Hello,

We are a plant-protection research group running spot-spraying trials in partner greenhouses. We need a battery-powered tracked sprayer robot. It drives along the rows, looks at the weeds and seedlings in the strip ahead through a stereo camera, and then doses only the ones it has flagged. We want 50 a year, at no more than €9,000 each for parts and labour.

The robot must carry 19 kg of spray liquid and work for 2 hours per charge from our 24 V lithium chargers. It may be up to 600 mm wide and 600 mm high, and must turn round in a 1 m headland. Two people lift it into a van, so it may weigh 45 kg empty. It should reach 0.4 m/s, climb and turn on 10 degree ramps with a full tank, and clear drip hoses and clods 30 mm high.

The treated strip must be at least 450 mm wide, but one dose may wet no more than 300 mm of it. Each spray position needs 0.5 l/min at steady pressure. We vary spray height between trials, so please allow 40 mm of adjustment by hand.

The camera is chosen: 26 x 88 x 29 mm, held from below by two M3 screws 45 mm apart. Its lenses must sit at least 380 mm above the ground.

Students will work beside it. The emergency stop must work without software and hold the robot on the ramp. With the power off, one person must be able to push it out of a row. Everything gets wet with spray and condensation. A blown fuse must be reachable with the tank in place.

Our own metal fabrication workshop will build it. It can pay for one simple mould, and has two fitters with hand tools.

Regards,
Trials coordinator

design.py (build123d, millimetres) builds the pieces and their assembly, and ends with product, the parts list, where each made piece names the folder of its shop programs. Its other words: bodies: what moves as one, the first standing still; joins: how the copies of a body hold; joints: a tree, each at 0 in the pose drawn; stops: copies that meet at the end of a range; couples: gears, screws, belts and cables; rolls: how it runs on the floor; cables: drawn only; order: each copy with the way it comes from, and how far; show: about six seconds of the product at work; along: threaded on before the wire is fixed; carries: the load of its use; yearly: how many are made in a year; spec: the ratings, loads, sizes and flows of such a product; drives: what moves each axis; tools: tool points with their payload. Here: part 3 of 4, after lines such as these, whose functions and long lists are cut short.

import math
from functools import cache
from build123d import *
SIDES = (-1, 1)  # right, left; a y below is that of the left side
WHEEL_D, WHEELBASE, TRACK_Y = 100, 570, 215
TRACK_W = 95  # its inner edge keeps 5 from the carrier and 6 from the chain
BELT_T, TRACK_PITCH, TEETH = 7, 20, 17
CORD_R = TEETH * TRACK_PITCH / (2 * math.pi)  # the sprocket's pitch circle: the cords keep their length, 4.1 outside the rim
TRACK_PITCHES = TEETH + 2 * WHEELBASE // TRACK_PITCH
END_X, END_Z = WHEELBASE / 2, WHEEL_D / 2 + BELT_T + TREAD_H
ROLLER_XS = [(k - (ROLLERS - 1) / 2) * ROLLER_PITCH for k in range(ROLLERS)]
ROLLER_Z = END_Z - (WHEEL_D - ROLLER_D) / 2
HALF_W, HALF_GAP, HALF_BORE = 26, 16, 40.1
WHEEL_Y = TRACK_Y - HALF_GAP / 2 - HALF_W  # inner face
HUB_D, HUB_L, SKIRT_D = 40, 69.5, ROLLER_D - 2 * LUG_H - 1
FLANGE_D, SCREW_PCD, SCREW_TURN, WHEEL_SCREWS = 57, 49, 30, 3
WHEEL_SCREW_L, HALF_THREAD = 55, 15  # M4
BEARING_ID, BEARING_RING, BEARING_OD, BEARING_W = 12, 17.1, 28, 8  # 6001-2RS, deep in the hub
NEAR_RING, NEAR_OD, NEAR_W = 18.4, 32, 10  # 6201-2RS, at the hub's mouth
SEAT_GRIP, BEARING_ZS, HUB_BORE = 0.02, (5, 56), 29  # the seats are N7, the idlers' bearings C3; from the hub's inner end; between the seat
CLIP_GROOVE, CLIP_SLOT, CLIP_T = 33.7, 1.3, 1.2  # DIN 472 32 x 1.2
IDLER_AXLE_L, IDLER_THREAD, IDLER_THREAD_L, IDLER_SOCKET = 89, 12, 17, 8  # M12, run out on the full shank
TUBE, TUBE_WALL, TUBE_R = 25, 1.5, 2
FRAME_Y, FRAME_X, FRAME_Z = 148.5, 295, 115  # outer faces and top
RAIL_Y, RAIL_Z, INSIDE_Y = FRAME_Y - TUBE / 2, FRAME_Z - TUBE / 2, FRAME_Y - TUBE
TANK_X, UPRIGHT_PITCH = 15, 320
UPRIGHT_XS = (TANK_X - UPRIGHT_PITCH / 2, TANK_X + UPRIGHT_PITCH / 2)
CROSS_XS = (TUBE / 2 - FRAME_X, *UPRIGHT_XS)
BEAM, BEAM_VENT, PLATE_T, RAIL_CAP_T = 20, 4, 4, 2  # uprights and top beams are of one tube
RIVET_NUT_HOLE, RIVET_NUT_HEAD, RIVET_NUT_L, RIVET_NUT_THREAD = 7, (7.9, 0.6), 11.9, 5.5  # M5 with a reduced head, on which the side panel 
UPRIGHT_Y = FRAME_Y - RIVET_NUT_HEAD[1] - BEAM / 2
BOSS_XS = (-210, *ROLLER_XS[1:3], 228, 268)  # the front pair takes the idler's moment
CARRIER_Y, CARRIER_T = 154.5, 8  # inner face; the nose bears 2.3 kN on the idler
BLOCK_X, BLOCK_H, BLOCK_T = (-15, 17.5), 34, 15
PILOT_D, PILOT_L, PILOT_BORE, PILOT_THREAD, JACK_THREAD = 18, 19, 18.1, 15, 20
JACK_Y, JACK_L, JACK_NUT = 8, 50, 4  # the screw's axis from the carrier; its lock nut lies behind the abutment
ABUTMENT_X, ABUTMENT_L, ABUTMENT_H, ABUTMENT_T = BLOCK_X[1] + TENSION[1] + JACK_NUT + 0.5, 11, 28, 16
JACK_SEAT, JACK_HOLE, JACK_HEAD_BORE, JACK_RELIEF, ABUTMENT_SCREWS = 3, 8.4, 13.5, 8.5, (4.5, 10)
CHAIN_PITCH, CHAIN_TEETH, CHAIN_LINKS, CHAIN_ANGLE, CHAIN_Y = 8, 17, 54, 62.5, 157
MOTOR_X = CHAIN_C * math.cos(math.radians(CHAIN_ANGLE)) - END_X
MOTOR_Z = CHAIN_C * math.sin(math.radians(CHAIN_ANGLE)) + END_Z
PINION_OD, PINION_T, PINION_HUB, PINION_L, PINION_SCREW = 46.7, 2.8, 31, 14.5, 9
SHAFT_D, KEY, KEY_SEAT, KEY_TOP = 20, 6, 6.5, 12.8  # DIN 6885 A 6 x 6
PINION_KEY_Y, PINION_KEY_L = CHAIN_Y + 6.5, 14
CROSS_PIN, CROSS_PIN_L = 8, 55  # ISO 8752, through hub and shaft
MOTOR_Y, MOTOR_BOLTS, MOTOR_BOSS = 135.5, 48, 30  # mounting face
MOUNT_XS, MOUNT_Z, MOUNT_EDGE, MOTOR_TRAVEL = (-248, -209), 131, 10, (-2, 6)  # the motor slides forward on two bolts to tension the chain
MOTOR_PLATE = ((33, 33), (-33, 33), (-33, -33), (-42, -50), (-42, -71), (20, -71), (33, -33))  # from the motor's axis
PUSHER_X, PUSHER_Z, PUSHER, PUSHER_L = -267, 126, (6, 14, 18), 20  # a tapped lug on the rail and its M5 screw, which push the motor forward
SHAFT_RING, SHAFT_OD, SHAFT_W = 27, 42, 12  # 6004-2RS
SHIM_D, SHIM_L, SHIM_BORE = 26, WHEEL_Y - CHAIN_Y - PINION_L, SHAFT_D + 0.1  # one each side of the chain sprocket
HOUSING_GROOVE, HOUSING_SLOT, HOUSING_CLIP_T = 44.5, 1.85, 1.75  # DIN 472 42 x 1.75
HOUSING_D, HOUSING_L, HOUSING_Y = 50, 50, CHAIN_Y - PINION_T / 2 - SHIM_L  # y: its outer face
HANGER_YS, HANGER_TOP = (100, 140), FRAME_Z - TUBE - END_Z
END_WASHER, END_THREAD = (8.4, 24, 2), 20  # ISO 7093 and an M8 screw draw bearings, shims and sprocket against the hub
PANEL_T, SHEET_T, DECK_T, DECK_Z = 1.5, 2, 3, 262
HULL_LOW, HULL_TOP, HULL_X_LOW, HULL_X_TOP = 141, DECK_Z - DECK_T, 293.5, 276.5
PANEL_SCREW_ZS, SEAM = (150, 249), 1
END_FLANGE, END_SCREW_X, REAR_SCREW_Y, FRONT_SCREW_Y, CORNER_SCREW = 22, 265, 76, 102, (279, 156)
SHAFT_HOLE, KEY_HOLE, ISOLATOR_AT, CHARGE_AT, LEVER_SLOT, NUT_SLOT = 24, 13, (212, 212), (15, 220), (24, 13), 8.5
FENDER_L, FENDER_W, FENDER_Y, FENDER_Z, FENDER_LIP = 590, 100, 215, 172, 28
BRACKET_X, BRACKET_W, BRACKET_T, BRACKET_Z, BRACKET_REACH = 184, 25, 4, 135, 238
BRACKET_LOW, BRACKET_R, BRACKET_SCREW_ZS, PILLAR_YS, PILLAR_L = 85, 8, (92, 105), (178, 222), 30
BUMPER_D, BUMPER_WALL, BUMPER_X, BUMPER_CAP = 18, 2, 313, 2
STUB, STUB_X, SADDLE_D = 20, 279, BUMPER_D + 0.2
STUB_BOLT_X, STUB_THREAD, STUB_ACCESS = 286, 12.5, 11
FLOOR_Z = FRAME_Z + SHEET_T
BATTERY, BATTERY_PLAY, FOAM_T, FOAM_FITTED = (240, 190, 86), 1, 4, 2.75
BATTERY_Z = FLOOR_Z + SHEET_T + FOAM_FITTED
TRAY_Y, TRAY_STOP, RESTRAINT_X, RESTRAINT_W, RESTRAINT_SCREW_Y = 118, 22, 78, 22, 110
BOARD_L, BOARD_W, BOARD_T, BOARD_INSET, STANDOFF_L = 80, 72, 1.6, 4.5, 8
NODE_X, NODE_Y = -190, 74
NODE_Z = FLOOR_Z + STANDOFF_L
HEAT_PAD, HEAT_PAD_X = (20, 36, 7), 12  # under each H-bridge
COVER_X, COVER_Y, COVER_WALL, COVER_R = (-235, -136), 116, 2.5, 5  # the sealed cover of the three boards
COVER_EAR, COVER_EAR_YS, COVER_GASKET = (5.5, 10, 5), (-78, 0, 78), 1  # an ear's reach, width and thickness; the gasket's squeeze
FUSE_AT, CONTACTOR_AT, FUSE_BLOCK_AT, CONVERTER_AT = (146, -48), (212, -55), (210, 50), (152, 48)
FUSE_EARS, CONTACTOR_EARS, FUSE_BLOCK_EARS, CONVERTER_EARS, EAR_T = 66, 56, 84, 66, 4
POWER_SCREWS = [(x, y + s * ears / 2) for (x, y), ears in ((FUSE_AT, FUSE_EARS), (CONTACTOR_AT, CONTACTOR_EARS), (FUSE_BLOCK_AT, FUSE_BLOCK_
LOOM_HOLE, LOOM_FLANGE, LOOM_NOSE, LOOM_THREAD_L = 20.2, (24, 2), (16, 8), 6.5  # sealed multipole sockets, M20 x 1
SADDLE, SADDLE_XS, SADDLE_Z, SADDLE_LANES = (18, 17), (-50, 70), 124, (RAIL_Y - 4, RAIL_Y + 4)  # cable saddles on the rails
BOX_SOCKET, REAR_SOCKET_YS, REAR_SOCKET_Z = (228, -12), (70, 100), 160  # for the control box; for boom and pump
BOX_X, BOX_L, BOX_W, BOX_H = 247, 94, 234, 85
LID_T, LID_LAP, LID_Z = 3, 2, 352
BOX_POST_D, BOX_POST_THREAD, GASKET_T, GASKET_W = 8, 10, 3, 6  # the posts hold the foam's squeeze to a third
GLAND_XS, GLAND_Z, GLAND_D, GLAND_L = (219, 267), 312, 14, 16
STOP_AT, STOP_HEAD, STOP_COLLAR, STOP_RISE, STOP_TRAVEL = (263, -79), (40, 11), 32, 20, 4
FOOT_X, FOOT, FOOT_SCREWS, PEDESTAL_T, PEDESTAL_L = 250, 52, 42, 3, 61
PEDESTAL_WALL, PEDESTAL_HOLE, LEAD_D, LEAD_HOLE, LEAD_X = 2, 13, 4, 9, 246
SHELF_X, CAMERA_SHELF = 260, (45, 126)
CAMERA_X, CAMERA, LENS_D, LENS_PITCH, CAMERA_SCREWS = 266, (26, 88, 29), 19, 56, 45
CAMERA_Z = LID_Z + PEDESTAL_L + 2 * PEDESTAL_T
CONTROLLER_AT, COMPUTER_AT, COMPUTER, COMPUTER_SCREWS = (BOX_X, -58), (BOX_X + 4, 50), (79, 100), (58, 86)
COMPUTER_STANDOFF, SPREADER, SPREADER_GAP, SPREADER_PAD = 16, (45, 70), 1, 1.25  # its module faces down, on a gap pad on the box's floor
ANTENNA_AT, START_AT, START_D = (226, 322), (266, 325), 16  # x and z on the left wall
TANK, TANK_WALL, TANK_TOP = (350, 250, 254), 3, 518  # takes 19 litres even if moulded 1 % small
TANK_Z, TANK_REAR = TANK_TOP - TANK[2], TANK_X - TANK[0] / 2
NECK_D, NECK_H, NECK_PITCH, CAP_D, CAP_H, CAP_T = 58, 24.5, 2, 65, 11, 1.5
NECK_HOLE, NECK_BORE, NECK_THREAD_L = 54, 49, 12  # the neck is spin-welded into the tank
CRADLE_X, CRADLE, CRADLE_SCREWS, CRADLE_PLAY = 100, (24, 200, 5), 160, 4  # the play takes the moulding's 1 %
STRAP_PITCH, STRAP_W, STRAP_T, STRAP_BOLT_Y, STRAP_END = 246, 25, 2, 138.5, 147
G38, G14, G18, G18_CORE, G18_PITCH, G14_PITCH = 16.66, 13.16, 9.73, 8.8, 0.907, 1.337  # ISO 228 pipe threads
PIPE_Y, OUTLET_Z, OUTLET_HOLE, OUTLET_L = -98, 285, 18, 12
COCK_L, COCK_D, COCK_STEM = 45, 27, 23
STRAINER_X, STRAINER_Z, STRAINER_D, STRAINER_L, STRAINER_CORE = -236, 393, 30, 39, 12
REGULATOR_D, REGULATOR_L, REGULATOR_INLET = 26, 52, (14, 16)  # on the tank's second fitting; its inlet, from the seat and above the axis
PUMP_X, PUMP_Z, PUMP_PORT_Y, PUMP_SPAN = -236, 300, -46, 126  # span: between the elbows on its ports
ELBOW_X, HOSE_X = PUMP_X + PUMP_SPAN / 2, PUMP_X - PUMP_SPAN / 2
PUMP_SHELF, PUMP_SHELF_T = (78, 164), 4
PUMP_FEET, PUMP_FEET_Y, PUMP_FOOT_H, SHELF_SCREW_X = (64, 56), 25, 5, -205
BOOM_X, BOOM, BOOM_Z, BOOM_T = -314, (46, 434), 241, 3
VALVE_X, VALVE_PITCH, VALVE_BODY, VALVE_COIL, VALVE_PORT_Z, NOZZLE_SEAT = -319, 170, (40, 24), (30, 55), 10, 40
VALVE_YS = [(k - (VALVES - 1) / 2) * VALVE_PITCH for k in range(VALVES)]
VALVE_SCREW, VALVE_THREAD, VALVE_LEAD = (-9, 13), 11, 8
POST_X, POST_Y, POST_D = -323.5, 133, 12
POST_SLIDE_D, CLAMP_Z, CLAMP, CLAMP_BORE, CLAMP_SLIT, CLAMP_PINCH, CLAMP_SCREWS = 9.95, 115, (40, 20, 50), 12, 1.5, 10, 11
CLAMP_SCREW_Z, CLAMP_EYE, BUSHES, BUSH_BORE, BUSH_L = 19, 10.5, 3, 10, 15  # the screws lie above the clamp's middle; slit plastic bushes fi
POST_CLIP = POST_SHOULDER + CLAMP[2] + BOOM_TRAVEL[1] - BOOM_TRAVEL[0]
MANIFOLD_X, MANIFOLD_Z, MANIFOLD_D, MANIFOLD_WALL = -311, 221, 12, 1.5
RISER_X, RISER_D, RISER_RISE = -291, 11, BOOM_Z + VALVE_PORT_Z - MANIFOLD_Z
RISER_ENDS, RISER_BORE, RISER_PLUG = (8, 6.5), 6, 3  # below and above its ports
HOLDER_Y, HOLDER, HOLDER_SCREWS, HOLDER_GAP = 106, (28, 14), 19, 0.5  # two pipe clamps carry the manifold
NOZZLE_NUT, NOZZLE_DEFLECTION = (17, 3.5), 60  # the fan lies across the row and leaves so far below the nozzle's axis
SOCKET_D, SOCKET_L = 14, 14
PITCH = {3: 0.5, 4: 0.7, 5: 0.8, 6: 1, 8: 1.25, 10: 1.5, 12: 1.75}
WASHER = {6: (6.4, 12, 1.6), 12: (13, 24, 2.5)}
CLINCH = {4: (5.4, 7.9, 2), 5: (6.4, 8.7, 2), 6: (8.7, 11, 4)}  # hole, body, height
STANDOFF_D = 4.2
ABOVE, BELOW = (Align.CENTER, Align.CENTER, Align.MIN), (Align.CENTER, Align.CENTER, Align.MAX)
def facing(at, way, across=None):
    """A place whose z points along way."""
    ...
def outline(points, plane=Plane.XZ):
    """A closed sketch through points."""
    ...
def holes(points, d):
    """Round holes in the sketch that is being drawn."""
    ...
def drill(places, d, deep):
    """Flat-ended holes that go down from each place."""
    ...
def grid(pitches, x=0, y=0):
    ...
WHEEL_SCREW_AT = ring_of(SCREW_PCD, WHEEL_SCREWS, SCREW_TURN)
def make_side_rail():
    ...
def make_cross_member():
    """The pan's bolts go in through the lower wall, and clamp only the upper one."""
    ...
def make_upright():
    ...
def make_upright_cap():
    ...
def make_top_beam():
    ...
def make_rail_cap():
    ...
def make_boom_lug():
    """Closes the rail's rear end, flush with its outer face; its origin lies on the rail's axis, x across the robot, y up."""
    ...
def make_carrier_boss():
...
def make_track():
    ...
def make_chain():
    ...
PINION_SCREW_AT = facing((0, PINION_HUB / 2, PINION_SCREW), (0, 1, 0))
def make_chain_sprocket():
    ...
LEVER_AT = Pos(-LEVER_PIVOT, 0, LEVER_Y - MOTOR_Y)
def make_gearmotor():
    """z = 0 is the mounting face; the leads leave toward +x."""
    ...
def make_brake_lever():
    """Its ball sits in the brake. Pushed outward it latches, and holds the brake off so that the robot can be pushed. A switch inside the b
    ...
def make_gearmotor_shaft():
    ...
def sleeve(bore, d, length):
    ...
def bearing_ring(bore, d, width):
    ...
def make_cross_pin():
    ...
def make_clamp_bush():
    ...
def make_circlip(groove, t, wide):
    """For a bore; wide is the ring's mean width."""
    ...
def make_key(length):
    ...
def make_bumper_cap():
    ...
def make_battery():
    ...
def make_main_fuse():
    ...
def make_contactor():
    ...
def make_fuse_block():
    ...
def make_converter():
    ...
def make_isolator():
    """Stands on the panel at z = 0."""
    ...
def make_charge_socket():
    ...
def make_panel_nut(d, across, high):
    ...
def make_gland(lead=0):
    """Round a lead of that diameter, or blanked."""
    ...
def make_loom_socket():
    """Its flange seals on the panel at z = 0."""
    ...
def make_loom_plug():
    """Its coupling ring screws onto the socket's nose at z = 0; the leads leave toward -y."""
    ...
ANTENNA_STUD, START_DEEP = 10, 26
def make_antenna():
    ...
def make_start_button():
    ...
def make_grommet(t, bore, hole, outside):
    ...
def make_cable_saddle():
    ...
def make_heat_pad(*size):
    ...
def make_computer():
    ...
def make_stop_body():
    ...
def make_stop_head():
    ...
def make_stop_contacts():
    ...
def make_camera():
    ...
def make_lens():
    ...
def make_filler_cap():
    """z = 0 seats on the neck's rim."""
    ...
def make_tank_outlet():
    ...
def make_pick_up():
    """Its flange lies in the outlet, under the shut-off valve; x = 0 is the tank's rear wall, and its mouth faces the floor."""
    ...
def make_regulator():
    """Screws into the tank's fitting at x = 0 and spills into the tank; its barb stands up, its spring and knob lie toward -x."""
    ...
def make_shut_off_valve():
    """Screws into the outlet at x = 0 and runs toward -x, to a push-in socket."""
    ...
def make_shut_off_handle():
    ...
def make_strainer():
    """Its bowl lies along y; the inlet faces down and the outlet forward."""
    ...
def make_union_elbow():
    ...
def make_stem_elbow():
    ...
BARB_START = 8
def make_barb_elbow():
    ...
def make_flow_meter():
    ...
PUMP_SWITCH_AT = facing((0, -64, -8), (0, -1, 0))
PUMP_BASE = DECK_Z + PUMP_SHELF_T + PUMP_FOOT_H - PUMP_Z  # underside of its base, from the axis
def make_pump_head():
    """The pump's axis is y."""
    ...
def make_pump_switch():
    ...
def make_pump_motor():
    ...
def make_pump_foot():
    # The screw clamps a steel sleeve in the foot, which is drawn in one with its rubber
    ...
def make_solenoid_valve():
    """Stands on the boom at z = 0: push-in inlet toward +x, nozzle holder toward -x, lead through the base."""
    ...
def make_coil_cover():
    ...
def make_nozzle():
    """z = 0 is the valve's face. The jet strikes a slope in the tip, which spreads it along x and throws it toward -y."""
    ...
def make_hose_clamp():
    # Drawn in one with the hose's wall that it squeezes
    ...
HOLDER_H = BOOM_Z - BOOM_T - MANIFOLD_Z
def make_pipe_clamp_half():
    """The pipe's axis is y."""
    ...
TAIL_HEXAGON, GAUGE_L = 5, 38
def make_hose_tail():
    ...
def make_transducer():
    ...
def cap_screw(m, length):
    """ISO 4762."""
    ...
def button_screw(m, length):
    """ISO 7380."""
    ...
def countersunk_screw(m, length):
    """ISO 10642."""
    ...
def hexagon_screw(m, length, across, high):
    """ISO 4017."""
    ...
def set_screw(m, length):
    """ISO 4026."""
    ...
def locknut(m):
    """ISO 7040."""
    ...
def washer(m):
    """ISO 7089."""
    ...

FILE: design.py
@cache
def clinch_nut(m):
    shank, body, high = CLINCH[m]
    with BuildPart() as nut:
        revolve(outline([(m / 2, -0.9), (shank / 2, -0.9), (shank / 2, 0), (body / 2, 0), (body / 2, high), (m / 2, high)]), Axis.Z)
    return nut.part


@cache
def rivet_nut():
    """M5, with its head on z = 0. The collar that folds behind the wall is left out"""
    (head, high), body = RIVET_NUT_HEAD, RIVET_NUT_HOLE / 2
    with BuildPart() as nut:
        revolve(outline([(2.5, -RIVET_NUT_L), (body, -RIVET_NUT_L), (body, 0), (head / 2, 0), (head / 2, high), (2.5, high)]), Axis.Z)
        drill([(0, 0, high)], 5.6, high + RIVET_NUT_L - RIVET_NUT_THREAD)
    return nut.part


@cache
def standoff(length=STANDOFF_L):
    return sleeve(3, STANDOFF_D, length)


@cache
def weld_stud():
    """ISO 13918 PT, M5 x 10."""
    with BuildPart() as stud:
        Cylinder(3.25, 1, align=ABOVE)
        Cylinder(2.5, 10, align=ABOVE)
    return stud.part


@cache
def pillar():
    with BuildPart() as part:
        extrude(hex_socket(8, Plane.XY), amount=PILLAR_L)
        drill([(0, 0, PILLAR_L), facing((0, 0, 0), (0, 0, -1))], 5, 12)
    return part.part


@cache
def e_clip():
    """DIN 6799, for a groove of 8."""
    with BuildPart() as clip:
        with BuildSketch():
            Circle(8)
            holes([(0, 0)], 8)
            Rectangle(8, 6.6, align=(Align.MIN, Align.CENTER), mode=Mode.SUBTRACT)
        extrude(amount=1)
    return clip.part


# Places. Lists run from the right side to the left, and from the rear to the front.

UP, DOWN, AHEAD, BACK = (0, 0, 1), (0, 0, -1), (1, 0, 0), (-1, 0, 0)


def outward(s, x, y, z):
    return facing((x, s * y, z), (0, s, 0))


def inward(s, x, y, z):
    return facing((x, s * y, z), (0, -s, 0))


def standing(s, y, t, x=0, z=0):
    """For a flat piece drawn in side view, t thick outward from y."""
    return facing((x, max(s * y, s * (y + t)), z), (0, -1, 0))


def sided(s, x, y, z):
    """For a piece drawn for the left side."""
    return Pos(x, s * y, z) * Rot(0, 0, 90 - 90 * s)


def above(points, z):
    return [Pos(x, y, z) for x, y in points]


def under(points, z):
    return [facing((x, y, z), DOWN) for x, y in points]


def on_shaft(place, z):
    """For a key at z along a shaft."""
    return place * facing((KEY_SEAT, 0, z), AHEAD, UP)


rollers = [outward(s, x, WHEEL_Y, ROLLER_Z) for s in SIDES for x in ROLLER_XS]
idlers = [outward(s, END_X, WHEEL_Y, END_Z) for s in SIDES]
sprockets = [outward(s, -END_X, WHEEL_Y, END_Z) for s in SIDES]
shafts = [p * Pos(0, 0, HUB_L) for p in sprockets]
motors = [outward(s, MOTOR_X, MOTOR_Y, MOTOR_Z) for s in SIDES]
pinions = [outward(s, -END_X, CHAIN_Y, END_Z) for s in SIDES] + [outward(s, MOTOR_X, CHAIN_Y, MOTOR_Z) * Rot(0, 0, 180) for s in SIDES]
housings = [outward(s, -END_X, HOUSING_Y - HOUSING_L, END_Z) for s in SIDES]
shaft_bearings = [p * Pos(0, 0, z) for p in housings for z in (0, HOUSING_L - SHAFT_W)]
pushers = [facing((PUSHER_X, s * (MOTOR_Y + 1), PUSHER_Z), AHEAD) for s in SIDES]
ends = [Rot(0, 0, 0), Rot(0, 0, 180)]  # front panel, rear panel
sockets = [facing((*BOX_SOCKET, DECK_Z), DOWN), *(ends[1] * on_slope(REAR_SOCKET_Z) * Pos(-y, 0) for y in REAR_SOCKET_YS)]  # control box, boom, pump
clamps = [Pos(POST_X, s * POST_Y, CLAMP_Z) for s in SIDES]
pillar_at = [(x * BRACKET_X, s * y) for s in SIDES for x in SIDES for y in PILLAR_YS]
valves = [Pos(VALVE_X, y, BOOM_Z) for y in VALVE_YS]
ports = [Pos(MANIFOLD_X, 0, MANIFOLD_Z) * p for p in PORT_AT]  # feed, transducer, return
nozzles = [p * facing((-NOZZLE_SEAT, 0, VALVE_PORT_Z), BACK, (0, -1, 0)) for p in valves]
regulator = Pos(TANK_REAR - OUTLET_L, -PIPE_Y, OUTLET_Z)
barbs = [ports[0] * Pos(0, 0, SOCKET_L + TAIL_HEXAGON), facing((HOSE_X, PUMP_PORT_Y, PUMP_Z - BARB_START), DOWN),
         ports[2] * Pos(0, 0, SOCKET_L + TAIL_HEXAGON), regulator * Pos(-REGULATOR_INLET[0], 0, REGULATOR_INLET[1])]  # of the feed hose, and of the return hose
pump = Pos(PUMP_X, 0, PUMP_Z)
meter_way = Vector(0, PIPE_Y - PUMP_PORT_Y, STRAINER_Z - PUMP_Z).normalized()
flow_meter = facing((ELBOW_X, (PIPE_Y + PUMP_PORT_Y) / 2, (STRAINER_Z + PUMP_Z) / 2), meter_way)
stop = Pos(*STOP_AT, LID_Z)
BOARD_Z, COMPUTER_Z = DECK_Z + STANDOFF_L, DECK_Z + COMPUTER_STANDOFF
SUPPLY_LEAD, FEEDBACK_LEAD, TRUNK_LEAD, BUS_LEAD = 6, 4.5, 5, 4
PANEL_Y = FRAME_Y + PANEL_T
OUTER_HALF = Pos(0, 0, HALF_W + HALF_GAP)

if __name__ == "__main__":
    assembly = Compound(children=[
        *[Pos(0, s * RAIL_Y, RAIL_Z) * make_side_rail() for s in SIDES],  # Side rail
        *[Pos(x, 0, RAIL_Z) * make_cross_member() for x in CROSS_XS],  # Cross member
        *[sided(s, x, UPRIGHT_Y, FRAME_Z) * make_upright() for s in SIDES for x in UPRIGHT_XS],  # Upright
        *[p * make_upright_cap() for p in above(DECK_SCREW_AT, HULL_TOP - PLATE_T)],  # Upright cap
        *[Pos(x, 0, HULL_TOP - BEAM / 2) * make_top_beam() for x in UPRIGHT_XS],  # Top beam
        *[facing((FRAME_X - RAIL_CAP_T, s * RAIL_Y, RAIL_Z), AHEAD) * make_rail_cap() for s in SIDES],  # Rail cap
        *[facing((-FRAME_X - PLATE_T / 2, s * RAIL_Y, RAIL_Z), (-s, 0, 0), (0, -s, 0)) * make_boom_lug() for s in SIDES],  # Boom lug
        *[outward(s, x, CARRIER_Y, RAIL_Z) * make_carrier_boss() for s in SIDES for x in BOSS_XS],  # Carrier boss
        *[standing(s, MOTOR_Y + PLATE_T, PLATE_T, MOTOR_X, FRAME_Z) * make_motor_lug() for s in SIDES],  # Motor lug
        *[p * make_pusher_lug() for p in pushers],  # Pusher lug
        *[outward(s, x, UPRIGHT_Y + BEAM / 2, z) * rivet_nut() for s in SIDES for x in UPRIGHT_XS for z in PANEL_SCREW_ZS],  # Rivet nut
        *[Pos(x, s * RAIL_Y, FRAME_Z) * make_cable_saddle() for s in SIDES for x in SADDLE_XS],  # Cable saddle
        *[standing(s, y, PLATE_T, -END_X, END_Z) * make_bearing_hanger() for s in SIDES for y in HANGER_YS],  # Bearing hanger
        *[p * make_bearing_housing() for p in housings],  # Bearing housing
        Pos(BUMPER_X, 0, FRAME_Z + STUB / 2) * make_bumper_bar(),  # Bumper bar-1
        *[Pos(BUMPER_X, s * RAIL_Y, FRAME_Z + STUB / 2) * make_bumper_stub() for s in SIDES],  # Bumper stub
        *[outward(s, BUMPER_X, BUMPER_L / 2 - BUMPER_CAP, FRAME_Z + STUB / 2) * make_bumper_cap() for s in SIDES],  # Bumper cap
        *[p * cap_screw(6, 12) for p in under([(STUB_BOLT_X, s * RAIL_Y) for s in SIDES], FRAME_Z - TUBE_WALL)],  # Bumper bolt

        standing(-1, CARRIER_Y, CARRIER_T) * make_right_carrier(),  # Right carrier-1
        standing(1, CARRIER_Y, CARRIER_T) * make_left_carrier(),  # Left carrier-1
        *[outward(s, x, CARRIER_Y + CARRIER_T, RAIL_Z) * countersunk_screw(8, 20) for s in SIDES for x in BOSS_XS],  # Carrier bolt
        *[p * make_roller_hub() for p in rollers],  # Roller hub
        *[p * make_roller_inner_half() for p in rollers],  # Roller inner half
        *[p * OUTER_HALF * make_roller_outer_half() for p in rollers],  # Roller outer half
        *[p * Pos(0, 0, HUB_L) * make_roller_axle() for p in rollers],  # Roller axle
        *[p * Pos(0, 0, BEARING_ZS[0] - COLLAR_REACH) * make_roller_collar() for p in rollers],  # Roller collar
        *[inward(s, x, CARRIER_Y, ROLLER_Z) * washer(12) for s in SIDES for x in ROLLER_XS],  # Axle washer
        *[inward(s, x, CARRIER_Y - WASHER[12][2], ROLLER_Z) * locknut(12) for s in SIDES for x in ROLLER_XS],  # Axle nut
        *[p * make_idler_hub() for p in idlers],  # Idler hub
        *[p * make_idler_inner_half() for p in idlers],  # Idler inner half
        *[p * OUTER_HALF * make_idler_outer_half() for p in idlers],  # Idler outer half
        *[p * Pos(0, 0, HUB_L) * make_idler_axle() for p in idlers],  # Idler axle
        *[p * Pos(0, 0, BEARING_ZS[0] - COLLAR_REACH) * make_idler_collar() for p in idlers],  # Idler collar
        *[p * Pos(0, 0, BEARING_ZS[1]) * bearing_ring(BEARING_RING + 0.1, BEARING_OD, BEARING_W) for p in rollers + idlers],  # Bearing outer ring
        *[p * Pos(0, 0, BEARING_ZS[1]) * bearing_ring(BEARING_ID, BEARING_RING, BEARING_W) for p in rollers + idlers],  # Bearing inner ring
        *[p * Pos(0, 0, BEARING_ZS[0]) * bearing_ring(NEAR_RING + 0.1, NEAR_OD, NEAR_W) for p in rollers + idlers],  # Near bearing outer ring
        *[p * Pos(0, 0, BEARING_ZS[0]) * bearing_ring(BEARING_ID, NEAR_RING, NEAR_W) for p in rollers + idlers],  # Near bearing inner ring
        *[p * Pos(0, 0, BEARING_ZS[0] + NEAR_W) * make_bearing_spacer() for p in rollers],  # Bearing spacer
        *[p * Pos(0, 0, BEARING_ZS[0] + NEAR_W) * make_idler_spacer() for p in idlers],  # Idler spacer
        *[p * Pos(0, 0, BEARING_ZS[0] - CLIP_T) * make_circlip(CLIP_GROOVE, CLIP_T, 2.3) for p in rollers + idlers],  # Circlip
        *[p * q * cap_screw(4, WHEEL_SCREW_L) for p in rollers + idlers + sprockets for q in under(WHEEL_SCREW_AT, 0)],  # Wheel screw
        *[outward(s, END_X, CARRIER_Y, END_Z) * make_tension_block() for s in SIDES],  # Tension block
        *[outward(s, END_X + ABUTMENT_X, CARRIER_Y, END_Z) * make_abutment() for s in SIDES],  # Abutment
        *[outward(s, x, CARRIER_Y + CARRIER_T, z) * cap_screw(4, 16) for s in SIDES for x, z in ABUTMENT_SCREW_AT],  # Abutment screw
        *[facing((END_X + ABUTMENT_X + JACK_SEAT, s * (CARRIER_Y - JACK_Y), END_Z), AHEAD) * cap_screw(8, JACK_L) for s in SIDES],  # Jack screw
        *[facing((END_X + ABUTMENT_X, s * (CARRIER_Y - JACK_Y), END_Z), BACK, UP) * make_panel_nut(8, 13, JACK_NUT) for s in SIDES],  # Jack nut
        *[facing((0, s * TRACK_Y, END_Z), (0, -1, 0)) * make_track() for s in SIDES],  # Track

        *[p * make_drive_hub() for p in sprockets],  # Drive hub
        *[p * make_sprocket_inner_half() for p in sprockets],  # Sprocket inner half
        *[p * OUTER_HALF * make_sprocket_outer_half() for p in sprockets],  # Sprocket outer half
        *[p * CROSS_PIN_AT * Pos(0, 0, -(FLANGE_D + CROSS_PIN_L) / 2) * make_cross_pin() for p in sprockets],  # Cross pin
        *[p * make_drive_shaft() for p in shafts],  # Drive shaft
        *[outward(s, -END_X, y, END_Z) * make_shaft_shim() for s in SIDES for y in (HOUSING_Y, WHEEL_Y - SHIM_L)],  # Shaft shim
        *[p * Pos(0, 0, SHAFT_W) * make_shaft_spacer() for p in housings],  # Shaft spacer
        *[p * make_chain_sprocket() for p in pinions],  # Chain sprocket
        *[on_shaft(p, PINION_KEY_Y - CHAIN_Y) * make_key(PINION_KEY_L) for p in pinions],  # Sprocket key
        *[p * PINION_SCREW_AT * Pos(0, 0, SHAFT_D / 2 + 5 - PINION_HUB / 2) * set_screw(5, 5) for p in pinions],  # Sprocket set screw
        *[facing((-END_X, s * CHAIN_Y, END_Z), (0, -1, 0)) * Rot(0, 0, CHAIN_ANGLE) * make_chain() for s in SIDES],  # Chain
        *[p * Pos(0, 0, z) * make_circlip(HOUSING_GROOVE, HOUSING_CLIP_T, 3) for p in housings for z in (SHAFT_W, HOUSING_L - SHAFT_W - HOUSING_CLIP_T)],  # Housing circlip
        *[p * bearing_ring(SHAFT_RING + 0.1, SHAFT_OD, SHAFT_W) for p in shaft_bearings],  # Shaft bearing outer ring
        *[p * bearing_ring(SHAFT_D, SHAFT_RING, SHAFT_W) for p in shaft_bearings],  # Shaft bearing inner ring
        *[p * facing((0, 0, 0), DOWN) * sleeve(*END_WASHER) for p in housings],  # Shaft washer
        *[p * facing((0, 0, -END_WASHER[2]), DOWN) * cap_screw(8, 20) for p in housings],  # Shaft screw
        *[p * make_gearmotor() for p in motors],  # Gearmotor
        *[p * Rot(0, 0, 180) * make_gearmotor_shaft() for p in motors],  # Gearmotor shaft
        *[p * LEVER_AT * make_brake_lever() for p in motors],  # Brake lever
        *[standing(s, MOTOR_Y, PLATE_T, MOTOR_X, MOTOR_Z) * make_motor_plate() for s in SIDES],  # Motor plate
        *[p * q * cap_screw(6, 12) for p in motors for q in above(grid((MOTOR_BOLTS, MOTOR_BOLTS)), PLATE_T)],  # Motor bolt
        *[inward(s, x, MOTOR_Y, MOUNT_Z) * clinch_nut(6) for s in SIDES for x in MOUNT_XS],  # Mount clinch nut
        *[outward(s, x, MOTOR_Y + 2 * PLATE_T, MOUNT_Z) * washer(6) for s in SIDES for x in MOUNT_XS],  # Mount washer
        *[outward(s, x, MOTOR_Y + 2 * PLATE_T + WASHER[6][2], MOUNT_Z) * button_screw(6, 16) for s in SIDES for x in MOUNT_XS],  # Mount bolt
        *[p * facing((0, 0, MOTOR_X + MOTOR_PLATE[3][0] - PUSHER_X - PUSHER_L), DOWN) * hexagon_screw(5, PUSHER_L, 8, 3.5) for p in pushers],  # Pusher screw
        *[p * facing((0, 0, 0), DOWN) * make_panel_nut(5, 8, 2.5) for p in pushers],  # Pusher nut

        Pos(0, 0, FRAME_Z) * make_belly_pan(),  # Belly pan-1
        *[p * cap_screw(5, 8) for p in under(PAN_BOLT_AT, FRAME_Z - TUBE_WALL)],  # Pan bolt
        *[p * clinch_nut(5) for p in above(PAN_BOLT_AT[:2], FLOOR_Z + SHEET_T) + above(PAN_BOLT_AT[2:], FLOOR_Z)],  # Pan nut
        *[p * clinch_nut(4) for p in under(POWER_SCREWS, FRAME_Z)],  # Pan clinch nut
        *[p * clinch_nut(5) for p in under(RESTRAINT_SCREW_AT, FRAME_Z)],  # Restraint clinch nut
        Pos(0, 0, FLOOR_Z) * make_battery_tray(),  # Battery tray-1
        Pos(0, 0, FLOOR_Z + SHEET_T) * make_battery_cushion(),  # Battery cushion-1
        Pos(0, 0, BATTERY_Z) * make_battery(),  # Battery-1
        *[Pos(s * RESTRAINT_X, 0, BATTERY_Z + BATTERY[2] + FOAM_FITTED - FOAM_T) * make_restraint_pad() for s in SIDES],  # Restraint pad
        *[Pos(s * RESTRAINT_X, 0, FLOOR_Z + SHEET_T) * make_battery_restraint() for s in SIDES],  # Battery restraint
        *[p * cap_screw(5, 10) for p in above(RESTRAINT_SCREW_AT, FLOOR_Z + 2 * SHEET_T)],  # Restraint screw
        Pos(0, 0, FLOOR_Z) * make_driver_plate(),  # Driver plate-1
        *[p * cap_screw(4, 8) for p in under(DRIVER_SCREW_AT, FRAME_Z)],  # Driver plate screw
        *[p * clinch_nut(4) for p in above(DRIVER_SCREW_AT, FLOOR_Z + SHEET_T)],  # Driver plate clinch nut
        *[Pos(NODE_X + HEAT_PAD_X, s * NODE_Y, FLOOR_Z + SHEET_T) * make_heat_pad(*HEAT_PAD) for s in SIDES],  # Heat pad
        *[p * standoff() for p in above(NODE_SCREW_AT + COVER_SCREW_AT, FLOOR_Z) + above(CONTROLLER_SCREW_AT, DECK_Z)],  # Standoff
        *[p * cap_screw(3, 8) for p in above(NODE_SCREW_AT, NODE_Z + BOARD_T) + above(CONTROLLER_SCREW_AT, BOARD_Z + BOARD_T) + above(COMPUTER_SCREW_AT, COMPUTER_Z + BOARD_T)],  # Board screw
        *[Pos(NODE_X, s * NODE_Y, NODE_Z) * make_motor_driver() for s in SIDES],  # Motor driver
        Pos(NODE_X, 0, NODE_Z) * make_spray_board(),  # Spray board-1
        Pos(0, 0, FLOOR_Z + SHEET_T) * make_cover_gasket(),  # Cover gasket-1
        make_driver_cover(),  # Driver cover-1
        *[p * cap_screw(3, 10) for p in above(COVER_SCREW_AT, NODE_Z + COVER_EAR[2])],  # Cover screw
        *[p * make_gland(SUPPLY_LEAD) for p in COVER_GLAND_AT],  # Cover gland
        *[p * facing((0, 0, -COVER_WALL), DOWN) * make_panel_nut(12, 15, 4) for p in COVER_GLAND_AT],  # Cover gland nut
        Pos(*FUSE_AT, FLOOR_Z) * make_main_fuse(),  # Main fuse-1
        Pos(*CONTACTOR_AT, FLOOR_Z) * make_contactor(),  # Contactor-1
        Pos(*FUSE_BLOCK_AT, FLOOR_Z) * make_fuse_block(),  # Fuse block-1
        Pos(*CONVERTER_AT, FLOOR_Z) * make_converter(),  # Converter-1
        *[p * cap_screw(4, 10) for p in above(POWER_SCREWS, FLOOR_Z + EAR_T)],  # Power screw

        ends[0] * make_front_panel(),  # Front panel-1
        ends[1] * make_rear_panel(),  # Rear panel-1

        *[p * inward(s, CORNER_SCREW[0], FRAME_Y - PANEL_T, CORNER_SCREW[1]) * clinch_nut(4) for p in ends for s in SIDES],  # Corner clinch nut
        standing(-1, FRAME_Y, PANEL_T) * make_right_panel(),  # Right panel-1
        standing(1, FRAME_Y, PANEL_T) * make_left_panel(),  # Left panel-1
        *[outward(s, x, PANEL_Y, z) * cap_screw(5, 16) for s in SIDES for x in UPRIGHT_XS for z in PANEL_SCREW_ZS],  # Panel screw
        *[outward(s, x * CORNER_SCREW[0], PANEL_Y, CORNER_SCREW[1]) * button_screw(4, 8) for s in SIDES for x in SIDES],  # Corner screw
        outward(1, ISOLATOR_AT[0], PANEL_Y, ISOLATOR_AT[1]) * make_isolator(),  # Isolator-1
        inward(1, ISOLATOR_AT[0], FRAME_Y, ISOLATOR_AT[1]) * make_panel_nut(22, 27, 5),  # Isolator nut-1
        outward(1, CHARGE_AT[0], PANEL_Y, CHARGE_AT[1]) * make_charge_socket(),  # Charge socket-1
        inward(1, CHARGE_AT[0], FRAME_Y, CHARGE_AT[1]) * make_panel_nut(20, 24, 4),  # Charge socket nut-1
        *[p * make_loom_socket() for p in sockets],  # Loom socket
        *[p * facing((0, 0, -PANEL_T), DOWN) * make_panel_nut(20, 24, 4) for p in sockets],  # Loom socket nut
        *[p * Pos(0, 0, LOOM_FLANGE[1]) * make_loom_plug() for p in sockets],  # Loom plug
        *[sided(s, x * BRACKET_X, CARRIER_Y, BRACKET_Z) * make_fender_bracket() for s in SIDES for x in SIDES],  # Fender bracket
        *[outward(s, x * BRACKET_X, CARRIER_Y + CARRIER_T, z) * countersunk_screw(5, 12) for s in SIDES for x in SIDES for z in BRACKET_SCREW_ZS],  # Bracket screw
        *[sided(s, 0, FENDER_Y, FENDER_Z) * make_fender() for s in SIDES],  # Fender
        *[p * weld_stud() for p in under(pillar_at, FENDER_Z - SHEET_T)],  # Fender stud
        *[p * pillar() for p in above(pillar_at, BRACKET_Z + BRACKET_T)],  # Fender pillar
        *[p * button_screw(5, 12) for p in under(pillar_at, BRACKET_Z)],  # Fender screw
        Pos(0, 0, HULL_TOP) * make_top_plate(),  # Top plate-1
        *[p * countersunk_screw(4, 8) for p in above(DECK_SCREW_AT, DECK_Z)],  # Deck screw
        *[p * clinch_nut(4) for p in under(DECK_NUT_AT, HULL_TOP)],  # Deck clinch nut
        *[p * clinch_nut(6) for p in under(STRAP_BOLT_AT, HULL_TOP)],  # Strap clinch nut

        Pos(BOX_X, 0, DECK_Z) * make_control_box(),  # Control box-1
        *[p * button_screw(4, 10) for p in above(BOX_SCREW_AT, DECK_Z + PANEL_T)],  # Box screw
        *[p * make_box_post() for p in above(BOX_POST_AT, DECK_Z + PANEL_T)],  # Box post
        *[p * countersunk_screw(4, 12) for p in under(BOX_POST_AT, HULL_TOP)],  # Post screw
        Pos(*CONTROLLER_AT, BOARD_Z) * make_controller(),  # Controller-1
        *[p * standoff(COMPUTER_STANDOFF) for p in above(COMPUTER_SCREW_AT, DECK_Z)],  # Computer standoff
        Pos(*COMPUTER_AT, DECK_Z + PANEL_T) * make_heat_pad(*SPREADER, SPREADER_PAD),  # Computer pad-1
        Pos(*COMPUTER_AT, COMPUTER_Z) * make_computer(),  # Computer-1
        outward(1, ANTENNA_AT[0], BOX_W / 2, ANTENNA_AT[1]) * make_antenna(),  # Antenna-1
        outward(1, START_AT[0], BOX_W / 2, START_AT[1]) * make_start_button(),  # Start button-1
        inward(1, START_AT[0], BOX_W / 2 - PANEL_T, START_AT[1]) * make_panel_nut(START_D, 19, 3),  # Start button nut-1
        *[outward(-1, x, BOX_W / 2, GLAND_Z) * make_gland() for x in GLAND_XS],  # Gland
        *[inward(-1, x, BOX_W / 2 - PANEL_T, GLAND_Z) * Rot(0, 0, 90) * make_panel_nut(12, 15, 4) for x in GLAND_XS],  # Gland nut
        inward(1, ANTENNA_AT[0], BOX_W / 2 - PANEL_T, ANTENNA_AT[1]) * make_panel_nut(12, 15, 4),  # Antenna nut-1
        Pos(BOX_X, 0, LID_Z - LID_T) * make_box_lid(),  # Box lid-1
        Pos(BOX_X, 0, LID_Z - LID_T - GASKET_T) * make_lid_gasket(),  # Lid gasket-1
        *[p * cap_screw(4, 10) for p in above(BOX_POST_AT, LID_Z)],  # Lid screw
        stop * make_stop_body(),  # Stop button body-1
        stop * make_stop_head(),  # Stop button head-1
        stop * facing((0, 0, -LID_T), DOWN) * make_panel_nut(22, 27, 5),  # Stop button nut-1
        stop * make_stop_contacts(),  # Stop button contacts-1
        Pos(FOOT_X, 0, LID_Z) * make_pedestal_foot(),  # Pedestal foot-1
        Pos(FOOT_X, 0, LID_Z + PEDESTAL_T) * make_pedestal_post(),  # Pedestal post-1
        Pos(SHELF_X, 0, CAMERA_Z - PEDESTAL_T) * make_camera_shelf(),  # Camera shelf-1
        *[Pos(LEAD_X, 0, z) * make_grommet(PEDESTAL_T, LEAD_D, LEAD_HOLE, LEAD_HOLE + 2) for z in (CAMERA_Z, LID_Z)],  # Lead grommet
        *[p * clinch_nut(4) for p in under(grid((FOOT_SCREWS, FOOT_SCREWS), FOOT_X), LID_Z - LID_T)],  # Lid clinch nut
        *[p * cap_screw(4, 10) for p in above(grid((FOOT_SCREWS, FOOT_SCREWS), FOOT_X), LID_Z + PEDESTAL_T)],  # Pedestal screw
        Pos(CAMERA_X, 0, CAMERA_Z) * make_camera(),  # Camera-1
        *[facing((CAMERA_X + CAMERA[0] / 2 - 3, s * LENS_PITCH / 2, CAMERA_Z + CAMERA[2] / 2), AHEAD) * make_lens() for s in SIDES],  # Lens
        *[p * cap_screw(3, 8) for p in under([(CAMERA_X, s * CAMERA_SCREWS / 2) for s in SIDES], CAMERA_Z - PEDESTAL_T)],  # Camera screw

        *[Pos(TANK_X + s * CRADLE_X, 0, DECK_Z) * make_cradle_bar() for s in SIDES],  # Cradle bar
        *[p * countersunk_screw(4, 12) for p in above(CRADLE_SCREW_AT, DECK_Z + CRADLE[2])],  # Cradle screw
        Pos(TANK_X, 0, DECK_Z) * make_tank_mat(),  # Tank mat-1
        Pos(TANK_X, 0, TANK_Z) * make_tank(),  # Tank-1
        Pos(TANK_X, 0, TANK_TOP) * make_filler_neck(),  # Filler neck-1
        Pos(TANK_X, 0, TANK_TOP + NECK_H) * make_filler_cap(),  # Filler cap-1
        *[Pos(x, 0, STRAP_Z) * make_tank_strap() for x in STRAP_XS],  # Tank strap
        *[Pos(x, 0, TANK_TOP + FOAM_FITTED - FOAM_T) * make_strap_pad() for x in STRAP_XS],  # Strap pad
        *[p * cap_screw(6, 16) for p in above(STRAP_BOLT_AT, STRAP_Z + STRAP_T)],  # Strap bolt
        *[Pos(TANK_X, 0, TANK_Z) * p * make_tank_outlet() for p in (OUTLET_AT, RETURN_AT)],  # Tank outlet
        Pos(TANK_REAR, PIPE_Y, OUTLET_Z) * make_pick_up(),  # Pick-up-1
        regulator * make_regulator(),  # Regulator-1
        Pos(TANK_REAR - OUTLET_L, PIPE_Y, OUTLET_Z) * make_shut_off_valve(),  # Shut-off valve-1
        Pos(TANK_REAR - OUTLET_L - COCK_STEM, PIPE_Y, OUTLET_Z) * make_shut_off_handle(),  # Shut-off handle-1
        Pos(STRAINER_X, PIPE_Y, OUTLET_Z) * make_suction_pipe(),  # Suction pipe-1
        Pos(STRAINER_X, PIPE_Y, STRAINER_Z) * make_strainer(),  # Strainer-1
        facing((STRAINER_X + STRAINER_CORE / 2, PIPE_Y, STRAINER_Z), AHEAD) * make_link_pipe(),  # Link pipe-1
        facing((ELBOW_X, PIPE_Y, STRAINER_Z), -meter_way, BACK) * make_union_elbow(),  # Union elbow-1
        flow_meter * make_flow_meter(),  # Flow meter-1
        facing((ELBOW_X, PUMP_PORT_Y, PUMP_Z), meter_way, BACK) * make_stem_elbow(),  # Stem elbow-1
        Pos(PUMP_X, 0, DECK_Z) * make_pump_shelf(),  # Pump shelf-1
        *[p * cap_screw(4, 12) for p in above(SHELF_SCREW_AT, DECK_Z + PUMP_SHELF_T)],  # Shelf screw
        pump * make_pump_head(),  # Pump head-1
        pump * make_pump_motor(),  # Pump motor-1
        pump * make_pump_switch(),  # Pump switch-1
        *[pump * p * make_pump_foot() for p in above(PUMP_FOOT_AT, PUMP_BASE - PUMP_FOOT_H)],  # Pump foot
        *[pump * p * cap_screw(4, 12) for p in above(PUMP_FOOT_AT, PUMP_BASE + 3)],  # Pump screw
        facing((HOSE_X, PUMP_PORT_Y, PUMP_Z), DOWN) * make_barb_elbow(),  # Barb elbow-1

        *[p * make_boom_clamp() for p in clamps],  # Boom clamp
        *[p * Pos(0, 0, CLAMP[2] / 2 - (BUSHES - k) * BUSH_L) * make_clamp_bush() for p in clamps for k in range(BUSHES)],  # Clamp bush
        *[p * facing((CLAMP_FACE + PLATE_T, s * CLAMP_SCREWS / 2, CLAMP_SCREW_Z), AHEAD) * cap_screw(4, 12) for p in clamps for s in SIDES],  # Clamp screw
        *[p * facing((-CLAMP_PINCH, -CLAMP[1] / 2, CLAMP_SCREW_Z), (0, -1, 0)) * cap_screw(4, 20) for p in clamps],  # Pinch screw
        Pos(BOOM_X, 0, BOOM_Z - BOOM_T) * make_boom_plate(),  # Boom plate-1
        *[Pos(POST_X, s * POST_Y, BOOM_Z - BOOM_T) * make_boom_post() for s in SIDES],  # Boom post
        *[Pos(POST_X, s * POST_Y, BOOM_Z) * button_screw(5, 12) for s in SIDES],  # Boom screw
        *[Pos(POST_X, s * POST_Y, BOOM_Z - BOOM_T - POST_CLIP - 1) * e_clip() for s in SIDES],  # Post clip
        *[p * make_solenoid_valve() for p in valves],  # Solenoid valve
        *[p * Pos(0, 0, VALVE_COIL[1]) * make_coil_cover() for p in valves],  # Coil cover
        *[p * make_nozzle() for p in nozzles],  # Nozzle
        *[p * make_panel_nut(G14, *NOZZLE_NUT) for p in nozzles],  # Nozzle nut
        *[p * cap_screw(4, 12) for p in under(VALVE_SCREW_AT, BOOM_Z - BOOM_T)],  # Valve screw
        Pos(MANIFOLD_X, 0, MANIFOLD_Z) * make_manifold_tube(),  # Manifold tube-1
        *[outward(s, MANIFOLD_X, BOOM[1] / 2, MANIFOLD_Z) * make_manifold_plug() for s in SIDES],  # Manifold plug
        *[facing((MANIFOLD_X + MANIFOLD_D / 2, y, MANIFOLD_Z), AHEAD) * make_tee_nipple() for y in VALVE_YS],  # Tee nipple
        *[Pos(RISER_X, y, MANIFOLD_Z) * make_riser() for y in VALVE_YS],  # Riser
        *[Pos(RISER_X, y, MANIFOLD_Z - RISER_ENDS[0]) * make_riser_plug() for y in VALVE_YS],  # Riser plug
        *[facing((RISER_X - RISER_D / 2, y, MANIFOLD_Z + RISER_RISE), BACK) * make_valve_stem() for y in VALVE_YS],  # Valve stem
        *[p * make_port_socket() for p in ports],  # Port socket
        *[p * Pos(0, 0, SOCKET_L) * make_hose_tail() for p in ports[::2]],  # Hose tail
        *[p * Pos(0, 0, 4) * Rot(0, 0, 90) * make_hose_clamp() for p in barbs],  # Hose clamp
        ports[1] * Pos(0, 0, SOCKET_L) * make_transducer(),  # Transducer-1
        *[facing((MANIFOLD_X, s * HOLDER_Y, MANIFOLD_Z), way) * make_pipe_clamp_half() for way in (UP, DOWN) for s in SIDES],  # Pipe clamp half
        *[p * countersunk_screw(4, 45) for p in above(HOLDER_SCREW_AT, BOOM_Z)],  # Pipe clamp screw
        *[p * locknut(4) for p in under(HOLDER_SCREW_AT, MANIFOLD_Z - HOLDER_H)],  # Pipe clamp nut
    ])


# The product

GREEN, FRAME_GREY, BLUE = "#24492d paint", "#a9adb5 paint", "#2a5588"
S235, ALU_SHEET, ALU_BAR, ACETAL, STAINLESS = "mild steel S235", "aluminium 5052-H32", "aluminium 6061-T6", "acetal (POM)", "stainless steel 304"
ALLOY_BAR = "alloy steel 42CrMo4"  # bought quenched and tempered, and turned as sold


def made(material, finish, *names, **more):
    return {name: {"folder": name.lower().replace(" ", "_"), "material": material, "finish": finish, **more} for name in names}


def standard(size, *names, finish="stainless steel"):
    return {name: {"bought": size, "finish": finish} for name in names}


def bought(name, sold_as, material, finish, grams, *threads, **more):
    return {name: {"bought": sold_as, "material": material, "finish": finish, "grams": grams, **({"threads": list(threads)} if threads else {}), **more}}


def thread(d, pitch, place, deep, male=False):
    """A thread that runs down from a place."""
    place = place if isinstance(place, Location) else Pos(*place)
    return {"male": male, "d": d, "pitch": pitch, "from": list(place.position), "to": list((place * Pos(0, 0, -deep)).position)}


# A skid turn with a full tank asks 9.5 N m of each sprocket on the level, and 12 on a slope of 10 degrees
GEARMOTOR = "geared DC motor 24 V 120 W 6.5 A, 36:1, 83 rpm, 11 N m, 17 N m at 10 A, with encoder and spring-applied holding brake with a latching hand release and a switch that is open while the release is latched"
PUMP = "diaphragm pump 24 V 45 W, 4 l/min, 4 bar pressure switch, push-in ports 10 mm"
VALVE = "solenoid valve 2/2, 24 V 5 W, closed at rest, push-in 10 mm to G1/4"
STOP = "low-profile emergency stop button 22 mm, twist release, 2 NC"
COCK = "ball valve, polypropylene, G3/8 male to push-in 10 mm"
LOOM = "circular connector, 12 poles of 5 A, IP67"
STEREO = "stereo depth camera USB 5 V 2 W, IP65, with a fixed lead and a plug 8 mm across"

pieces = {
    **made(S235, FRAME_GREY, "Side rail", "Cross member", "Upright", "Upright cap", "Top beam", "Rail cap", "Boom lug", "Carrier boss", "Motor lug", "Pusher lug", "Bearing hanger", "Bearing housing"),
    **made(S235, "#1c1e22 paint", "Bumper bar", "Bumper stub"),
    **made("structural steel S355", GREEN, "Fender bracket"),
    **made(ALU_BAR, "#b9bcc0 anodised aluminium", "Roller hub", "Idler hub", "Drive hub", "Roller collar", "Bearing spacer", "Shaft spacer", "Box post"),
    **made(ACETAL, "#17191c plastic", "Roller inner half", "Roller outer half", "Idler inner half", "Idler outer half", "Sprocket inner half", "Sprocket outer half"),
    **made("steel C45", "#777c85 zinc steel", "Roller axle", "Drive shaft", "Shaft shim"),
    **made(ALLOY_BAR, "#777c85 zinc steel", "Idler collar", "Idler spacer"),
    **made(ALLOY_BAR, "#777c85 zinc steel", "Idler axle", threads=[thread(IDLER_THREAD, PITCH[IDLER_THREAD], (0, 0, IDLER_THREAD_L - IDLER_AXLE_L), IDLER_THREAD_L, male=True)]),
    **made("steel C45", "#858a94 zinc steel", "Tension block", threads=[thread(IDLER_THREAD, PITCH[IDLER_THREAD], (0, 0, PILOT_L), PILOT_THREAD),
                                                                        thread(8, PITCH[8], facing((BLOCK_X[1], 0, -JACK_Y), AHEAD), JACK_THREAD)]),
    **made(S235, "#858a94 zinc steel", "Abutment"),
    **made(ALU_SHEET, GREEN, "Right panel", "Left panel", "Front panel", "Rear panel", "Top plate", "Belly pan", "Fender", "Control box", "Box lid"),
    **made(ALU_BAR, GREEN, "Right carrier", "Left carrier", "Boom plate", "Boom post", "Boom clamp"),
    **made(ALU_SHEET, "aluminium", "Motor plate", "Battery tray", "Driver plate", "Cradle bar"),
    **made(ALU_SHEET, f"{BLUE} paint", "Battery restraint"),
    **made(ALU_SHEET, "#1c1e22 paint", "Pump shelf"),
    **made(ALU_BAR, "#757c88 paint", "Pedestal foot", "Camera shelf"),
    **made("aluminium 6063-T6", "#757c88 paint", "Pedestal post"),
    **made(S235, "#5d6672 paint", "Tank strap"),
    **made("foam", "black foam", "Battery cushion", "Restraint pad", "Lid gasket", "Cover gasket", "Strap pad"),
    **made("PA12", "grey paint", "Driver cover"),
    **made("rubber EPDM", "black rubber", "Tank mat"),
    **made("FR4", "green", "Motor driver", "Spray board", "Controller"),
    **made("HDPE", "#cfd5c0 plastic", "Tank"),
    **made("HDPE", "#cfd5c0 plastic", "Filler neck", threads=[thread(NECK_D, NECK_PITCH, (0, 0, NECK_H), NECK_THREAD_L, male=True)]),
    **made(STAINLESS, f"{BLUE} paint", "Suction pipe", "Link pipe"),
    **made(STAINLESS, "#7d828c stainless steel", "Manifold tube", "Manifold plug", "Tee nipple", "Riser", "Riser plug", "Valve stem", "Port socket"),

    **bought("Track", f"rubber track {TRACK_W} wide, {TRACK_PITCHES} pitches of {TRACK_PITCH} at the cords, which lie {CORD_R - WHEEL_D / 2:.1f} from the inner face, central drive lugs", "rubber", "#121212 rubber", 1480),
    **bought("Chain", "roller chain 05B-1, simplex, 54 pitches, riveted endless", "steel", "grey steel", 78),
    **bought("Chain sprocket", "sprocket 05B-1, 17 teeth, bore 20, keyway 6", "steel C45", "grey steel", 70, thread(5, 0.8, PINION_SCREW_AT, (PINION_HUB - SHAFT_D) / 2)),
    **bought("Gearmotor", GEARMOTOR, "steel and aluminium", "dark grey paint", 1850, *[thread(6, 1, (*p, 0), 13) for p in grid((MOTOR_BOLTS, MOTOR_BOLTS))]),
    **bought("Gearmotor shaft", GEARMOTOR, "steel C45", "bright steel", 140),
    **bought("Brake lever", GEARMOTOR, "steel", "zinc steel", 16),
    **standard("BEARING 6001", "Bearing outer ring", "Bearing inner ring", finish="bright steel"),
    **standard("BEARING 6201", "Near bearing outer ring", "Near bearing inner ring", finish="bright steel"),
    **standard("BEARING 6004", "Shaft bearing outer ring", "Shaft bearing inner ring", finish="bright steel"),
    **bought("Circlip", "bore circlip DIN 472 32 x 1.2, groove 33.7 x 1.3", "spring steel", "blackened spring steel", 2.2, flexible=True),
    **bought("Housing circlip", "bore circlip DIN 472 42 x 1.75, groove 44.5 x 1.85", "spring steel", "blackened spring steel", 5.4, flexible=True),
    **bought("Jack screw", f"socket head cap screw M8 x {JACK_L}, threaded to the head, stainless", "stainless steel", "stainless steel", 22, thread(8, PITCH[8], (0, 0, 0), JACK_L, male=True)),
    **bought("Cross pin", "slotted spring pin ISO 8752 8 x 55, stainless", "stainless spring steel 301", "stainless steel", 12.5),
    **bought("Shaft washer", "large washer ISO 7093 M8, 8.4 x 24 x 2, stainless", "stainless steel", "stainless steel", 6.3),
    **bought("Sprocket key", "parallel key DIN6885 A 6 x 6 x 14, steel C45", "steel C45", "bright steel", 3.6),
    **bought("Bumper cap", "tube end plug for tube dia. 18 x 1-2", "polyethylene", "black plastic", 1.3),
    **bought("Battery", "lithium iron phosphate battery 24 V 20 Ah with protection board and thermistor", "ABS", "black plastic", 4000),
    **bought("Main fuse", "covered twin holder with MIDI fuse 40 A 32 V and, for the charging socket, a fuse of 15 A", "PA6", "black plastic", 60),
    **bought("Contactor", "sealed contactor 50 A, coil 24 V 3 W", "PA6", "black plastic", 140),
    **bought("Fuse block", "blade fuse block 32 V with negative bus and two banks: 15, 15 and 4 A; 5 and 2 A", "PA6", "black plastic", 120),
    **bought("Converter", "dc converter 24 V to 12 V 5 A, potted", "aluminium", "aluminium", 110),
    **bought("Isolator", "rotary battery isolator switch 32 V 50 A, 22 mm", "PA6", "red plastic", 50, thread(22, 1.5, (0, 0, 0), 12, male=True)),
    **bought("Isolator nut", "panel nut M22 x 1.5", "PA6", "black plastic", 2, thread(22, 1.5, (0, 0, 5), 5)),
    **bought("Charge socket", "charging socket 2 poles 15 A with cap, 20 mm, IP67", "PA6", "black plastic", 18, thread(20, 1, (0, 0, 0), 10, male=True)),
    **bought("Charge socket nut", "panel nut M20 x 1", "PA6", "black plastic", 1.5, thread(20, 1, (0, 0, 4), 4)),
    **bought("Loom socket", f"{LOOM}: panel socket M20 x 1 with its seal", "PA6", "black plastic", 10,
             thread(20, 1, (0, 0, 0), LOOM_THREAD_L, male=True), thread(LOOM_NOSE[0], 1, (0, 0, LOOM_FLANGE[1] + LOOM_NOSE[1]), LOOM_NOSE[1], male=True)),
    **bought("Loom socket nut", "panel nut M20 x 1", "PA6", "black plastic", 1.5, thread(20, 1, (0, 0, 4), 4)),
    **bought("Loom plug", f"{LOOM}: keyed angled plug with a coupling ring", "PA6", "black plastic", 16, thread(LOOM_NOSE[0], 1, facing((0, 0, 0), DOWN), LOOM_NOSE[1])),
    **bought("Cover gland", "slim cable gland M12 x 1.5 for leads of 3 to 6.5 mm, with its sealing ring, IP68", "PA6", "black plastic", 3, thread(12, 1.5, (0, 0, 0), 8, male=True)),
    **bought("Lead grommet", "slit rubber grommet for a 9 mm hole, 9 x 4, 3 mm panel", "rubber", "black rubber", 0.6),
    **bought("Cover gland nut", "panel nut M12 x 1.5", "PA6", "black plastic", 0.6, thread(12, 1.5, (0, 0, 4), 4)),
    **bought("Cable saddle", "self-adhesive cable saddle 18 x 18 with a hinged top", "PA6", "black plastic", 1.2),
    **bought("Heat pad", "thermal gap pad 3 W/mK, 20 x 36 x 7, insulating, tacky", "silicone", "grey rubber", 14),
    **bought("Rivet nut", "blind rivet nut M5, reduced head, sheet 0.5-3, steel", "zinc steel", "zinc steel", 1.64, thread(5, PITCH[5], (0, 0, RIVET_NUT_THREAD - RIVET_NUT_L), RIVET_NUT_THREAD)),
    **bought("Computer", "fanless embedded GPU computer on its carrier board, 12 V 15 W, with heat spreader and 2.4 GHz radio", "FR4 and aluminium", "dark grey", 175),
    **bought("Computer pad", "thermal gap pad 3 W/mK, 45 x 70 x 1.25, insulating, tacky", "silicone", "grey rubber", 11),
    **bought("Antenna", "puck antenna 2.4 GHz, M12 stud, IP67", "ABS", "black plastic", 25, thread(12, 1.5, (0, 0, 0), ANTENNA_STUD, male=True)),
    **bought("Antenna nut", "panel nut M12 x 1.5", "PA6", "black plastic", 0.6, thread(12, 1.5, (0, 0, 4), 4)),
    **bought("Start button", "push button 16 mm, 1 NO, with ring lamp 24 V, IP67", "stainless steel", "stainless steel", 12, thread(START_D, 1, (0, 0, 0), 12, male=True)),
    **bought("Start button nut", "panel nut M16 x 1", "brass", "nickel", 2.5, thread(START_D, 1, (0, 0, 3), 3)),
    **bought("Gland", "slim cable gland M12 x 1.5 with blanking insert, IP68", "PA6", "black plastic", 3, thread(12, 1.5, (0, 0, 0), 8, male=True)),
    **bought("Gland nut", "panel nut M12 x 1.5", "PA6", "black plastic", 0.6, thread(12, 1.5, (0, 0, 4), 4)),
    **bought("Stop button body", STOP, "PA6", "#b8281c plastic", 14, thread(22, 1.5, (0, 0, 0), 13, male=True)),
    **bought("Stop button head", STOP, "PA6", "#b8281c plastic", 12),
    **bought("Stop button nut", STOP, "PA6", "grey plastic", 3, thread(22, 1.5, (0, 0, 5), 5)),
    **bought("Stop button contacts", STOP, "PA6", "grey plastic", 28),
    **bought("Camera", STEREO, "aluminium", "#16181a paint", 70, *[thread(3, 0.5, facing((0, s * CAMERA_SCREWS / 2, 0), DOWN), 6) for s in SIDES]),
    **bought("Lens", STEREO, "glass", f"{BLUE} plastic", 2),
    **bought("Filler cap", "vented screw cap M58 x 2 with liner", "PP", "#141618 plastic", 12, thread(NECK_D, NECK_PITCH, (0, 0, 0), CAP_H - CAP_T)),
    **bought("Tank outlet", "spin-weld tank fitting G3/8 female", "HDPE", "#cfd5c0 plastic", 4, thread(G38, G14_PITCH, (0, 0, OUTLET_L), 10)),
    **bought("Pick-up", "soft suction elbow 10 x 7 with a flange that seals in a G3/8 fitting", "rubber EPDM", "black rubber", 2),
    **bought("Regulator", "back-pressure regulator 1 to 5 bar, set to 3, 6 l/min, barb 6 mm to G3/8 male", "PP", f"{BLUE} plastic", 35, thread(G38, G14_PITCH, facing((0, 0, 0), BACK), 9, male=True)),
    **bought("Shut-off valve", COCK, "PP", f"{BLUE} plastic", 26, thread(G38, G14_PITCH, facing((0, 0, 0), BACK), 9, male=True)),
    **bought("Shut-off handle", COCK, "PP", f"{BLUE} plastic", 3),
    **bought("Strainer", "line strainer 50 mesh, angled push-in ports 10 mm", "PP", f"{BLUE} plastic", 24),
    **bought("Union elbow", "push-in union elbow 10 mm", "acetal", f"{BLUE} plastic", 9),
    **bought("Stem elbow", "push-in stem elbow 10 mm", "acetal", f"{BLUE} plastic", 8),
    **bought("Barb elbow", "stem elbow 10 mm to a barb for hose of 6 mm", "acetal", f"{BLUE} plastic", 4),
    **bought("Flow meter", "turbine flow sensor 5 V, 0.3 to 6 l/min, stems 10 mm", "acetal", "black plastic", 30),
    **bought("Pump head", PUMP, "PP", "#b02a1c plastic", 150, thread(16, 1, PUMP_SWITCH_AT, 6)),

    **bought("Pump motor", PUMP, "steel", "#16181a paint", 430),
    **bought("Pump switch", PUMP, "PP", "#16181a plastic", 22, thread(16, 1, PUMP_SWITCH_AT, 5, male=True)),
    **bought("Pump foot", PUMP, "rubber", "black rubber", 1),
    **bought("Solenoid valve", VALVE, "PP", "#16181a plastic", 105, thread(G14, G14_PITCH, facing((-NOZZLE_SEAT, 0, VALVE_PORT_Z), BACK), 10),
             *[thread(4, 0.7, facing((VALVE_SCREW[0], s * VALVE_SCREW[1], 0), DOWN), VALVE_THREAD) for s in SIDES]),
    **bought("Coil cover", VALVE, "PP", f"{BLUE} plastic", 2),
    # The fans are 210 wide on the ground, and overlap; all three take 1.8 l/min, and the regulator spills the rest of the pump's delivery
    **bought("Nozzle", "deflector flat fan spray nozzle G1/4, 40 degrees, turned 60 degrees, 0.6 l/min at 3 bar", "brass", "brass", 20, thread(G14, G14_PITCH, (0, 0, 4), 13, male=True)),
    **bought("Nozzle nut", "sealing lock nut G1/4", "brass", "brass", 3.5, thread(G14, G14_PITCH, (0, 0, NOZZLE_NUT[1]), NOZZLE_NUT[1])),
    **bought("Hose clamp", "ear clamp for hose of 9 mm, stainless", "stainless steel", "stainless steel", 1),
    **bought("Pipe clamp half", "pipe clamp for 12 mm tube, in two halves", "PP", "black plastic", 4),
    **bought("Clamp bush", "slit plain bush 10 x 12 x 15", "acetal", "white plastic", 0.7),
    **bought("Hose tail", "hose tail G1/8 for hose of 6 mm", "stainless steel", "stainless steel", 11, thread(G18, G18_PITCH, (0, 0, 0), 7, male=True)),
    **bought("Transducer", "pressure transducer 0 to 10 bar, 5 V, G1/8", "stainless steel", "stainless steel", 35, thread(G18, G18_PITCH, (0, 0, 0), 7, male=True)),
